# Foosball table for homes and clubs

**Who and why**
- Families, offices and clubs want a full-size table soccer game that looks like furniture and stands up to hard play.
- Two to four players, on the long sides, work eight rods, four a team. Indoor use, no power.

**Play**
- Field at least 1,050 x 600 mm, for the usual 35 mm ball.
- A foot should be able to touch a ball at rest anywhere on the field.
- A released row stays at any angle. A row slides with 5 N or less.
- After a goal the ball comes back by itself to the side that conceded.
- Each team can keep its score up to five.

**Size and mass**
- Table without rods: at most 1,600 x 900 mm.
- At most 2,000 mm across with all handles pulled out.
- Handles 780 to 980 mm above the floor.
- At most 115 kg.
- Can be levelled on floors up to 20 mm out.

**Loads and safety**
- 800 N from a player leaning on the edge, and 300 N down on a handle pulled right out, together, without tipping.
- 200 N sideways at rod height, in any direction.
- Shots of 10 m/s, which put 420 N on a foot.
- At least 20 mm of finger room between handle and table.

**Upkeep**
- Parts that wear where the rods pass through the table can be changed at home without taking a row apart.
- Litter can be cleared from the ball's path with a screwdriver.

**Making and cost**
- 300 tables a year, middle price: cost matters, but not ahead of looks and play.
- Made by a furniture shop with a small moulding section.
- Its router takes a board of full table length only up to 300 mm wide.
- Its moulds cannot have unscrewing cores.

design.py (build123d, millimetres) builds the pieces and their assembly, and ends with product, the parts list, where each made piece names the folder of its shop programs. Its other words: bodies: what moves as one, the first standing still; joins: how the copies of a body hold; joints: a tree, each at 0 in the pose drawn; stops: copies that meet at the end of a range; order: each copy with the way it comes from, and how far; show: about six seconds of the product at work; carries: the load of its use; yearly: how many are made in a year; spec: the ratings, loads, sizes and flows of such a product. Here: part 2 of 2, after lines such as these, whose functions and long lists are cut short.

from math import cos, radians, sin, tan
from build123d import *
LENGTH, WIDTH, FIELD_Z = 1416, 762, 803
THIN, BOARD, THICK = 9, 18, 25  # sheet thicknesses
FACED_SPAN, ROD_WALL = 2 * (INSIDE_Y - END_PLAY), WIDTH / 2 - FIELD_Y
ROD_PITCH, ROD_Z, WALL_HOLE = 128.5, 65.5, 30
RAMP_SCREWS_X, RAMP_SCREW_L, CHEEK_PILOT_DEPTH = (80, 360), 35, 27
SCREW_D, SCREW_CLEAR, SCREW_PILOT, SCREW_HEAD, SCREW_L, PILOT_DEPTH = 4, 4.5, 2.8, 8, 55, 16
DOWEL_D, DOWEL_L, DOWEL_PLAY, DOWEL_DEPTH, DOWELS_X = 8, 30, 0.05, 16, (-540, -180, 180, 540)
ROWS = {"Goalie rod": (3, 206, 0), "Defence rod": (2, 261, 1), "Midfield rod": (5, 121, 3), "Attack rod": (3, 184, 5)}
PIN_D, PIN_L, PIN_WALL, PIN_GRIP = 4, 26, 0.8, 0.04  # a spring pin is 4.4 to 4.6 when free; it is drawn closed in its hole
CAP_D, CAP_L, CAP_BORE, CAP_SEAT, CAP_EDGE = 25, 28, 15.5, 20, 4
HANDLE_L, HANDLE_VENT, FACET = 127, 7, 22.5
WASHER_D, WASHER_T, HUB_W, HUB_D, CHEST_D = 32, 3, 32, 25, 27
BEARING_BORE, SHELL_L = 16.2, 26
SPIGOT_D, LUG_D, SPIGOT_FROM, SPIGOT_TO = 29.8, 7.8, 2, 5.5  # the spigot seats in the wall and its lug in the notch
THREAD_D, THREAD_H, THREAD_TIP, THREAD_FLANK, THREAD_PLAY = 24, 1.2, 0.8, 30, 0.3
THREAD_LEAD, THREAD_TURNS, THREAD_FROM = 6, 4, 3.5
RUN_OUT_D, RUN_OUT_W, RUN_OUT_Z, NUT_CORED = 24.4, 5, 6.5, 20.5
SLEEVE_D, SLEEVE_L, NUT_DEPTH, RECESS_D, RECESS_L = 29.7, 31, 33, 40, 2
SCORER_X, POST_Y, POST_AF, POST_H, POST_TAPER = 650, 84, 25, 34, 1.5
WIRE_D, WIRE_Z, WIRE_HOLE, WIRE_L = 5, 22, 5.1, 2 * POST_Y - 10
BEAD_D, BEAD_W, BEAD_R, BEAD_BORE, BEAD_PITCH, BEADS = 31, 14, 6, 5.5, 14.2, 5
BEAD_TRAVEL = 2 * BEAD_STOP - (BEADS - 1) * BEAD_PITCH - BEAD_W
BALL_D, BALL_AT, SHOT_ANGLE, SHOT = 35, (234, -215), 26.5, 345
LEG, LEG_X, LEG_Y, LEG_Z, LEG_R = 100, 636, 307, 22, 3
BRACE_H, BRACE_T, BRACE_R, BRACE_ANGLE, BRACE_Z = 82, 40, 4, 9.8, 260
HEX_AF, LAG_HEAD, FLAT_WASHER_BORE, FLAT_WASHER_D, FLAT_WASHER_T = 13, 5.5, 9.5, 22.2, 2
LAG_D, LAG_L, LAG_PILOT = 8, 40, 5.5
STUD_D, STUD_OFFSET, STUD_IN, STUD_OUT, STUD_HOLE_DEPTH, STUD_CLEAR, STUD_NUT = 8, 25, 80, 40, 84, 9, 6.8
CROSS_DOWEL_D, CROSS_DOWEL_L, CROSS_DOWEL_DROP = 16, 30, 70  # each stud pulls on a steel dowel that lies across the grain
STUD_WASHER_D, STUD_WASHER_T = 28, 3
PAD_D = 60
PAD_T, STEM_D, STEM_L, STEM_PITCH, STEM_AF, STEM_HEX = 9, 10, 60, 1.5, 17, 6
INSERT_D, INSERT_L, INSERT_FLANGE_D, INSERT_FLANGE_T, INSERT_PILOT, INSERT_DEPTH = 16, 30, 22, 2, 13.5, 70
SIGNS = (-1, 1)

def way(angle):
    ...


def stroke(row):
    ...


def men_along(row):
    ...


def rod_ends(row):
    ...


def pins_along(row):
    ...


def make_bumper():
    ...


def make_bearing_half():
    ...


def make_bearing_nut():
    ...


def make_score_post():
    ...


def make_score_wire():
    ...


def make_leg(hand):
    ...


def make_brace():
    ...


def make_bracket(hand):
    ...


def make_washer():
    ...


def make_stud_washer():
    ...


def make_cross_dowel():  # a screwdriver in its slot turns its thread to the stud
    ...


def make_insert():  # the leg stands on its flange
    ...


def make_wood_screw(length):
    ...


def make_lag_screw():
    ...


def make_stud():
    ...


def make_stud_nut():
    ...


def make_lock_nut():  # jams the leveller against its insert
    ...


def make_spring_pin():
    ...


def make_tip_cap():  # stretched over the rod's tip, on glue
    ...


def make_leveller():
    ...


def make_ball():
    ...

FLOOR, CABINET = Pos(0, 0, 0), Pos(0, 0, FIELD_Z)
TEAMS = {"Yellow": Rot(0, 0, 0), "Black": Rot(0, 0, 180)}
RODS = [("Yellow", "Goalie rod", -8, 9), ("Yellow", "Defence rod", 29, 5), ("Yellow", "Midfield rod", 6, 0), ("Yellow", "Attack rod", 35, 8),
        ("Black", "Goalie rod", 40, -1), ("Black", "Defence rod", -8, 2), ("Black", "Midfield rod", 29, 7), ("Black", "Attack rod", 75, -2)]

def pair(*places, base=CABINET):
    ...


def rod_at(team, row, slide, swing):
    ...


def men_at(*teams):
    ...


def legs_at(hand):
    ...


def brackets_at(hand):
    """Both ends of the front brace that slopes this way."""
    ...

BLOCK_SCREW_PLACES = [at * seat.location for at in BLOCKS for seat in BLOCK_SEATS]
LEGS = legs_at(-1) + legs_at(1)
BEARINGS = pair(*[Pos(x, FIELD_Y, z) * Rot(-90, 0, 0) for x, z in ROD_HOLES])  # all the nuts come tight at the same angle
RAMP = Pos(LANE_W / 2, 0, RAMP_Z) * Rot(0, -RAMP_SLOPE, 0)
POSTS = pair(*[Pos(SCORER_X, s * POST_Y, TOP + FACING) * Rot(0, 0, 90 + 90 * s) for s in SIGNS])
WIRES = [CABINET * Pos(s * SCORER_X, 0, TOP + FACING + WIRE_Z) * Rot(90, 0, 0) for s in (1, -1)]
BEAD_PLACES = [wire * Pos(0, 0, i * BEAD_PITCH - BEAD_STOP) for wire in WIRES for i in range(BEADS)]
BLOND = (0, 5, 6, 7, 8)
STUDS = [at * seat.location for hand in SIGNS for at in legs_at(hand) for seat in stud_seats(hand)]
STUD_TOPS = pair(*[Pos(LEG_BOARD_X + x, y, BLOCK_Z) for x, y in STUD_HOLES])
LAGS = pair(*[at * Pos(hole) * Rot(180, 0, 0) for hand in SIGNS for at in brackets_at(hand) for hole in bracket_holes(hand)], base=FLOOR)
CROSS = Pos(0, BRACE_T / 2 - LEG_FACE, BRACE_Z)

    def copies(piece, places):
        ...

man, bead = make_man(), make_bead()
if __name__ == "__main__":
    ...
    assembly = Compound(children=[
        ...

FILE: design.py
        *copies(make_tip_cap(), [rod_at(*rod) * Pos(0, rod_ends(rod[1])[1] - CAP_SEAT, 0) * Rot(-90, 0, 0) for rod in RODS]),  # Tip cap

        *copies(make_spring_pin(), [rod_at(*rod) * Pos(0, y, 0) for rod in RODS for y in pins_along(rod[1])]),  # Spring pin
        *copies(make_bumper(), [rod_at(*rod) * Rot(-90 * s, 0, 0) * Pos(0, 0, men_along(rod[1])[-1] + HUB_W / 2) for rod in RODS for s in SIGNS]),  # Bumper
        *copies(make_bearing_half(), [at * Rot(0, 0, 90 * s) for at in BEARINGS for s in SIGNS]),  # Bearing half
        *copies(make_bearing_nut(), [at * Pos(0, 0, ROD_WALL) * Rot(180, 0, 90) for at in BEARINGS]),  # Bearing nut
        *copies(make_score_post(), POSTS),  # Score post
        *copies(make_wood_screw(SCREW_L), [at * Pos(0, 0, POST_H) for at in POSTS]),  # Post screw
        *copies(make_score_wire(), WIRES),  # Score wire
        *copies(bead, [at for i, at in enumerate(BEAD_PLACES) if i in BLOND]),  # Blond bead
        *copies(bead, [at for i, at in enumerate(BEAD_PLACES) if i not in BLOND]),  # Black bead
        CABINET * Pos(*BALL_AT, BALL_D / 2) * make_ball(),  # Ball-1
        *copies(make_leg(-1), legs_at(-1)),  # Left leg
        *copies(make_leg(1), legs_at(1)),  # Right leg
        *copies(make_cross_dowel(), [at * Pos(0, 0, -CROSS_DOWEL_DROP) for at in STUDS]),  # Cross dowel
        *copies(make_stud(), STUDS),  # Stud
        *copies(make_stud_washer(), STUD_TOPS),  # Stud washer
        *copies(make_stud_nut(), [at * Pos(0, 0, STUD_WASHER_T) for at in STUD_TOPS]),  # Stud nut
        *copies(make_insert(), LEGS),  # Insert
        *copies(make_leveller(), [at * Pos(0, 0, -LEG_Z) for at in LEGS]),  # Leveller
        *copies(make_lock_nut(), [at * Pos(0, 0, -INSERT_FLANGE_T) * Rot(180, 0, 0) for at in LEGS]),  # Lock nut
        *copies(make_brace(), pair(*[CROSS * Rot(90 * s, 0, BRACE_ANGLE) for s in SIGNS], base=FLOOR)),  # Brace
        *copies(make_bracket(-1), pair(*brackets_at(-1), base=FLOOR)),  # Left bracket
        *copies(make_bracket(1), pair(*brackets_at(1), base=FLOOR)),  # Right bracket
        *copies(make_washer(), LAGS),  # Washer
        *copies(make_lag_screw(), [at * Pos(0, 0, FLAT_WASHER_T) for at in LAGS]),  # Lag screw
    ])


def made(folder, material, finish):
    return {"folder": folder, "material": material, "finish": finish}


def thread(male, d, pitch, start, end):
    return {"male": male, "d": d, "pitch": pitch, "from": [0, 0, start], "to": [0, 0, end]}


# Ash that shows and the black beads are stained before they are varnished; only the varnish is a step
STAIN, WHITE, BLACK, STEEL = "#9a836c ash", "#efeee2 plastic", "#242424 plastic", "blackened steel"
PIECES = {
    "Upper side": made("upper_side", "MDF", "MDF"),
    "Lower side": made("lower_side", "MDF", "MDF"),
    "End panel": made("end_panel", "MDF", "MDF"),
    "Side facing": made("side_facing", "plywood", STAIN),  # two-ply ash veneer
    "End facing": made("end_facing", "plywood", STAIN),  # two-ply ash veneer
    "Side liner": made("side_liner", "MDF", "MDF"),
    "Goal wall": made("goal_wall", "MDF", "MDF"),
    "Playfield": made("playfield", "MDF", "MDF"),
    "Liner facing": made("liner_facing", "phenolic laminate", WHITE),
    "Goal facing": made("goal_facing", "phenolic laminate", WHITE),
    "Field facing": made("field_facing", "phenolic laminate", "#5fae80 plastic"),
    "Serve sleeve": made("serve_sleeve", "PVC", "#8a8683 plastic"),
    "Edge strip": made("edge_strip", "PET", "clear"),
    "Pocket rim": made("pocket_rim", "ABS", BLACK),
    "Corner block": made("corner_block", "ash", "ash"),
    "Deck": made("deck", "plywood", "plywood"),
    "Top facing": made("top_facing", "phenolic laminate", "#6f6862 plastic"),
    "Leg board": made("leg_board", "plywood", "plywood"),
    "Bulkhead": made("bulkhead", "plywood", "plywood"),
    "Left cheek": made("left_cheek", "plywood", "plywood"),
    "Right cheek": made("right_cheek", "plywood", "plywood"),
    "Ramp": made("ramp", "plywood", "plywood"),
    "Goal floor": made("goal_floor", "plywood", "plywood"),
    "Ball guide": made("ball_guide", "ash", "ash"),
    "Strike board": made("strike_board", "plywood", "plywood"),
    "Lane": made("lane", "MDF", "#efeee2 paint"),
    "Divider": made("divider", "plywood", "plywood"),
    **{row: made(row.lower().replace(" ", "_"), "alloy steel 42CrMo4", "chrome") for row in ROWS},  # the tube comes quenched and tempered
    "Yellow man": made("man", "PA6-GF30", "#ecc832 plastic"),
    "Black man": made("man", "PA6-GF30", BLACK),
    "Counterweight": made("counterweight", "cold-heading steel C10C", "zinc steel"),
    "Handle": made("handle", "TPU", "#30302e plastic"),
    "Bumper": made("bumper", "rubber NR", "black rubber"),
    "Bearing half": made("bearing_half", "acetal (POM)", BLACK) | {"threads": [thread(True, THREAD_D, THREAD_LEAD, SPIGOT_TO, SHELL_L)]},

    "Bearing nut": made("bearing_nut", "PA6", BLACK) | {"threads": [thread(False, THREAD_D, THREAD_LEAD, RUN_OUT_Z + RUN_OUT_W, SLEEVE_L)]},
    "Score post": made("score_post", "ABS", BLACK),
    "Score wire": made("score_wire", "stainless spring steel 301", "stainless steel"),
    "Blond bead": made("bead", "maple", "maple"),
    "Black bead": made("bead", "maple", "#222020 maple"),
    "Left leg": made("left_leg", "ash", STAIN),
    "Right leg": made("right_leg", "ash", STAIN),
    "Brace": made("brace", "ash", STAIN),
    "Left bracket": made("left_bracket", "mild steel S235", STEEL),
    "Right bracket": made("right_bracket", "mild steel S235", STEEL),
    "Dowel": {"bought": f"fluted wooden dowel {DOWEL_D} x {DOWEL_L}", "material": "beech", "finish": "beech"},
    "Block screw": {"bought": f"WOOD {SCREW_D}x{SCREW_L}"},
    "Ramp screw": {"bought": f"WOOD {SCREW_D}x{RAMP_SCREW_L}"},
    "Post screw": {"bought": f"WOOD {SCREW_D}x{SCREW_L}", "finish": STEEL},
    "Spring pin": {"bought": f"slotted spring pin ISO 8752 {PIN_D} x {PIN_L}", "material": "spring steel", "finish": STEEL},
    "Tip cap": {"bought": f"rubber end cap for 16 mm tube, {CAP_D} x {CAP_L}", "material": "rubber NR", "finish": "black rubber"},
    "Ball": {"bought": f"table soccer ball {BALL_D}, urethane", "material": "TPU", "finish": "red plastic", "grams": 26},
    "Stud": {"bought": f"threaded stud DIN 976 M{STUD_D} x {STUD_IN + STUD_OUT}", "material": "steel", "finish": "zinc steel",  # set in its dowel with thread locker
             "threads": [thread(True, STUD_D, 1.25, -STUD_IN, STUD_OUT)]},
    "Cross dowel": {"bought": f"steel cross dowel (barrel nut) M{STUD_D}, {CROSS_DOWEL_D} x {CROSS_DOWEL_L}", "material": "steel", "finish": "zinc steel",
                    "threads": [thread(False, STUD_D, 1.25, -CROSS_DOWEL_D / 2, CROSS_DOWEL_D / 2)]},
    "Stud washer": {"bought": f"timber washer ISO 7094, {STUD_CLEAR} x {STUD_WASHER_D} x {STUD_WASHER_T}", "material": "steel", "finish": "zinc steel"},
    "Stud nut": {"bought": f"ISO10511 M{STUD_D}"},
    "Lock nut": {"bought": f"ISO4035 M{STEM_D}"},
    "Washer": {"bought": f"flat washer 5/16 USS, {FLAT_WASHER_BORE} x {FLAT_WASHER_D} x {FLAT_WASHER_T}", "material": "steel", "finish": STEEL},
    "Lag screw": {"bought": f"hexagon lag screw {LAG_D} x {LAG_L}, fully threaded", "material": "steel", "finish": STEEL,
                  "threads": [thread(True, LAG_D, -3.6, 0, -LAG_L)]},

    "Insert": {"bought": f"screw-in insert for wood M{STEM_D} x {INSERT_L}", "material": "steel", "finish": "zinc steel",
               "threads": [thread(True, INSERT_D, -4, 0, INSERT_L), thread(False, STEM_D, STEM_PITCH, 0, INSERT_L)]},
    "Leveller": {"bought": f"levelling foot M{STEM_D} x {STEM_L}, pad {PAD_D}", "material": "steel", "finish": BLACK, "grams": 120,  # its pad is nylon
                 "threads": [thread(True, STEM_D, STEM_PITCH, PAD_T + STEM_HEX, PAD_T + STEM_HEX + STEM_L)]},
}


def named(piece, first, count):
    return [f"{piece}-{n}" for n in range(first, first + count)]


def put(copies, side, travel):
    return {"put": [copies] if isinstance(copies, str) else copies, "from": list(side), "travel": travel}


def lead(copies, *moves):
    return {"put": copies, "path": [list(move) for move in moves]}


def way_down(end):
    """Past the leg board at that end, and out through the cabinet's open bottom."""
    return -200 * end * X, -300 * Z


def group(name, first, *steps):
    return {"group": name, "steps": [{"put": [first]}, *steps]}


def glue(copy, *others):
    return [[copy, other, "glue"] for other in others]


X, Y, Z = Vector(1, 0, 0), Vector(0, 1, 0), Vector(0, 0, 1)
HALVES = {1: 1, 2: -1}  # copy 1 of a pair lies toward +x or +y, copy 2 opposite
bodies, joins, joints, stops = {"frame": []}, [], [], []

# Ball return and carcass. The corner blocks are screwed to the sides first, and to the ends from below.
block_screws = {f"Block screw-{n}": at.z_axis.direction for n, at in enumerate(BLOCK_SCREW_PLACES, 1)}
order = [{"put": ["Bulkhead-1"]}, put("Divider-1", -X, 20), put(named("Lane", 1, 2), -X, 20), put("Bulkhead-2", -X, 20)]
for n, s in HALVES.items():
    cheeks, uppers, lowers = (f"Left cheek-{n}", f"Right cheek-{n}"), named("Upper side", 1, 2), named("Lower side", 1, 2)
    upper, lower, end, dowels = f"Upper side-{n}", f"Lower side-{n}", f"End panel-{n}", named("Dowel", 6 * n - 5, 4)
    liner, liner_dowels, sleeve, goal = f"Side liner-{n}", named("Dowel", 6 * n - 1, 2), f"Serve sleeve-{n}", f"Goal wall-{n}"
    joins += [*glue(f"Bulkhead-{n}", "Divider-1", "Lane-1", "Lane-2", *cheeks, *uppers, *lowers), *glue(f"Ramp-{n}", f"Ball guide-{n}"),
              *glue(f"Strike board-{n}", *cheeks), *glue(f"Goal floor-{n}", *cheeks), *glue("Playfield-1", upper, f"Bulkhead-{n}", *cheeks),
              *glue("Field facing-1", f"Edge strip-{n}"), *glue(upper, lower, liner, sleeve, *dowels, *liner_dowels),
              *glue(liner, f"Liner facing-{n}", sleeve, *liner_dowels), *glue(lower, f"Pocket rim-{n}", *dowels), *glue(f"Side facing-{n}", upper, lower),
              *glue(goal, f"Goal facing-{n}", *uppers, *cheeks), *glue(f"Leg board-{n}", end, *lowers), *glue(end, f"End facing-{n}", *uppers, *lowers, *cheeks),
              *glue(f"Deck-{n}", end, goal, *cheeks), *glue("Top facing-1", f"Deck-{n}", upper, end, liner, goal),
              *glue(f"Corner block-{2 * n}", upper, lower, end, f"Deck-{n}"),
              *glue(f"Corner block-{2 * n - 1}", upper, lower, f"End panel-{3 - n}", f"Deck-{3 - n}")]
    order += [group(f"goal box {n}", cheeks[0], put([f"Goal floor-{n}", f"Strike board-{n}"], -s * Y, 20), put(cheeks[1], -s * Y, 20)),
              put(f"@goal box {n}", s * X, 40), group(f"goal wall {n}", goal, put(f"Goal facing-{n}", -s * X, 10)),
              group(f"side {n}", lower, put(dowels, Z, 20), put(upper, Z, 20), put(liner_dowels, -s * Y, 20),
                    put([liner, *named("Corner block", 2 * n - 1, 2)], -s * Y, 20), put(sleeve, -s * Y, 40), put(f"Liner facing-{n}", -s * Y, 10),
                    put([screw for screw, side in block_screws.items() if side == -s * Y], -s * Y, SCREW_L))]
joins += glue("Playfield-1", "Field facing-1")
order += [group("field", "Playfield-1", put("Field facing-1", Z, 10)), put("@field", Z, 120), put("@goal wall 1", Z, 120), put("@goal wall 2", Z, 120),
          put("@side 1", Y, 60), put(named("Leg board", 1, 2), -Y, 60), put("@side 2", -Y, 60)]
for n, s in HALVES.items():
    order += [put(f"End panel-{n}", s * X, 30), lead([screw for screw, side in block_screws.items() if side == -s * X], *way_down(s))]

# A ramp comes up through the open bottom; its tongue goes into the port, and it swings up against the cheeks
for (n, s), at in zip(HALVES.items(), pair(RAMP * Pos(0, 0, -THIN))):
    order += [group(f"ramp {n}", f"Ramp-{n}", put(f"Ball guide-{n}", Z, 10)),
              lead([f"@ramp {n}"], 20 * s * X, -300 * Z) | {"turn": {"at": list(at.position), "axis": list(s * Y), "angle": 8}},
              put(named("Ramp screw", 4 * n - 3, 4), -at.z_axis.direction, RAMP_SCREW_L)]

# Base: a leveller raises its corner as it is screwed out
for n, leg in enumerate(named("Left leg", 1, 2) + named("Right leg", 1, 2), 1):
    name, foot, nut, insert = f"leveller {n}", f"Leveller-{n}", f"Lock nut-{n}", f"Insert-{n}"
    bodies[name] = [foot]
    joints.append({"name": name, "type": "screw", "on": "frame", "moves": name, "at": list(LEGS[n - 1].position), "axis": [0, 0, -1],
                   "pitch": STEM_PITCH, "range": [0, 360 * STEM_L / STEM_PITCH], "comes_out": True, "holds_by": [nut, foot]})
    order += [group(name, foot, put(nut, Z, STEM_L)),
              group(f"leg {n}", leg, put(named("Cross dowel", 2 * n - 1, 2), LEGS[n - 1].y_axis.direction, LEG),
                    put(named("Stud", 2 * n - 1, 2), Z, STUD_IN), put(insert, -Z, INSERT_L), put(f"@{name}", -Z, STEM_L)),
              put(f"@leg {n}", -Z, 80)]
order += [lead(named(piece, 4 * n - 3, 4), 20 * Z, *way_down(s)) for n, s in HALVES.items() for piece in ("Stud washer", "Stud nut")]
for n, s in HALVES.items():
    braces = named("Brace", 2 * n - 1, 2)
    joins += glue(*braces)
    order += [group(f"cross {n}", braces[1], put(braces[0], -s * Y, BRACE_T)), put(f"@cross {n}", -s * Y, 50),
              put(named("Left bracket", 2 * n - 1, 2) + named("Right bracket", 2 * n - 1, 2), -s * Y, 50),
              put(named("Washer", 12 * n - 11, 12), -s * Y, 10), put(named("Lag screw", 12 * n - 11, 12), -s * Y, LAG_L)]

# Facings. The serve sleeve and the pocket rim guide a side's facing as it is laid.
order.append(put(named("Deck", 1, 2) + named("Edge strip", 1, 2), Z, 120))
for n, s in HALVES.items():
    order += [put(f"End facing-{n}", s * X, 10), put(f"Pocket rim-{n}", s * Y, 30)]
order += [*[put(f"Side facing-{n}", s * Y, 10) for n, s in HALVES.items()], put("Top facing-1", Z, 10)]

# Bearings: the nut is drawn tight against the wall, and unscrews when the halves are to be changed
for k, at in enumerate(BEARINGS, 1):
    name, nut, outward = f"bearing nut {k}", f"Bearing nut-{k}", at.z_axis.direction
    bodies[name] = [nut]
    joints.append({"name": name, "type": "screw", "on": "frame", "moves": name, "at": list(at.position), "axis": list(outward), "pitch": THREAD_LEAD,
                   "range": [0, 360 * (SHELL_L + SLEEVE_L - ROD_WALL) / THREAD_LEAD], "comes_out": True,
                   "holds_by": [nut, "Side facing-1" if outward.Y > 0 else "Side facing-2"]})
    order += [group(f"bearing {k}", f"Bearing half-{2 * k}", put(f"Bearing half-{2 * k - 1}", at.x_axis.direction, 5)), put(f"@bearing {k}", -outward, 40),
              put(nut, outward, SLEEVE_L + 2) | {"lead": THREAD_LEAD, "at": list(at.position)}]

# Rods: each is fed through its near bearing, its bumpers and men (tapped along to their holes) and its far bearing, and then pinned
count = dict.fromkeys(TEAMS, 0)
for n, (team, row, slide, swing) in enumerate(RODS, 1):
    side, at, size, before = list(TEAMS).index(team) + 1, rod_at(team, row, slide, swing), ROWS[row][0], sum(count.values())
    name, rod, handle, cap, inward = f"{team} {row.split()[0]}".lower(), f"{row}-{side}", f"Handle-{n}", f"Tip cap-{n}", HALVES[side] * Y
    men, weights = named(f"{team} man", count[team] + 1, size), named("Counterweight", before + 1, size)
    pins, bumpers = named("Spring pin", before + n, size + 1), named("Bumper", 2 * n - 1, 2)
    count[team] += size
    travel = [s * stroke(row) / 2 - slide for s in SIGNS]
    bearings = (24 - 8 * side - ROWS[row][2], 8 * side - 7 + ROWS[row][2])
    bodies[name] = [rod, handle, cap, *men, *weights, *pins, *bumpers]
    joins += [[man, weight, "overmould"] for man, weight in zip(men, weights)] + [[pin, man, "press"] for pin, man in zip(pins, men)]
    joins += [[copy, rod, "press"] for copy in [handle, cap, *men, *pins, *bumpers]]
    joints.append({"name": name, "type": "turn-slide", "on": "frame", "moves": name, "at": list(at.position), "axis": list(inward), "range": travel})
    stops += [{"joint": f"{name}.slide", "at": end, "between": [bumper, f"Bearing half-{2 * k}"]} for end, bumper, k in zip(travel, bumpers, bearings)]
    for man, weight in zip(men, weights):
        order += [group(man, weight, put(man, Z, 50)), put(f"@{man}", Z, 120)]  # he is not put on his weight but moulded round it
    order += [put(bumpers, Z, 60), put(rod, -inward, 1100), put(handle, -inward, HANDLE_L), put(pins, at.x_axis.direction, 35), put(cap, inward, CAP_L)]

# Scorers: a bead slides once those ahead of it have gone. It can also spin on its wire
for n, beads in enumerate((["Blond bead-1", *named("Black bead", 1, 4)], [*named("Blond bead", 2, 4), "Black bead-5"]), 1):
    far, near = (f"Score post-{k}" for k in (n + 1, 3 * n - 2))
    names = [f"{'left' if n == 2 else 'right'} bead {i + 1}" for i in range(BEADS)]
    for i, (name, copy) in enumerate(zip(names, beads)):
        bodies[name] = [copy]
        joints.append({"name": name, "type": "slide", "on": "frame", "moves": name, "at": list(BEAD_PLACES[BEADS * (n - 1) + i].position), "axis": [0, -1, 0],
                       "range": [0, BEAD_TRAVEL], "after": dict.fromkeys(names[:i:-1], BEAD_TRAVEL)})
    order += [group(f"scorer {n}", far, put(f"Score wire-{n}", -Y, 15), *[put(copy, -Y, WIRE_L) for copy in beads], put(near, -Y, 15)), put(f"@scorer {n}", Z, 10)]
order += [put(named("Post screw", 1, 4), Z, SCREW_L), put("Ball-1", Z, 140)]

bodies["ball"] = ["Ball-1"]
joints.append({"name": "shot", "type": "slide", "on": "frame", "moves": "ball", "at": [*BALL_AT, FIELD_Z + BALL_D / 2], "axis": list(way(SHOT_ANGLE)),
               "range": [0, SHOT], "loose": True})

product = {
    "name": "Foosball table", "yearly": 300, "pieces": PIECES, "bodies": bodies, "joins": joins, "joints": joints, "stops": stops, "order": order,
    "show": [{"move": {**{f"left bead {i + 1}": BEAD_TRAVEL for i in range(BEADS)}, "yellow defence.slide": -190, "yellow midfield.slide": -50,
                       "black defence.slide": -150, "black goalie.slide": -110, "black attack.slide": -150}, "seconds": 1.2},
             {"move": {"yellow midfield.turn": -360, "black midfield.slide": -70, "black attack.turn": 80, "yellow goalie.slide": 80}, "seconds": 1.2},
             {"move": {"yellow attack.slide": -76, "yellow attack.turn": 55, "black defence.slide": 0, "black goalie.slide": 0}, "seconds": 1.2},
             {"move": {"yellow attack.slide": -70, "yellow attack.turn": -10}, "seconds": 0.3, "steady": True},
             {"move": {"yellow attack.slide": -55, "yellow attack.turn": -55, "shot": SHOT / 4}, "seconds": 0.25, "steady": True},
             {"move": {"shot": SHOT}, "seconds": 0.75, "steady": True},
             {"move": {"left bead 1": 0, "yellow attack.turn": 0, "black attack.turn": 0}, "seconds": 1.1}],
    "carries": [{"on": ["Deck-1"], "newtons": 800}],
    "spec": {"size": [LENGTH, None, None], "grams": 100000,
             "loads": [{"joint": "yellow midfield.slide", "newtons": 200}, {"on": "Handle-2", "newtons": 300, "way": [0, 0, -1]},
                       {"on": "Yellow man-8", "newtons": 420, "way": [-1, 0, 0],  # a shot of 10 m/s
                        "at": list((men_at("Yellow")[7] * Pos(0, 0, BALL_D / 2 - ROD_Z)).position)}]},
}
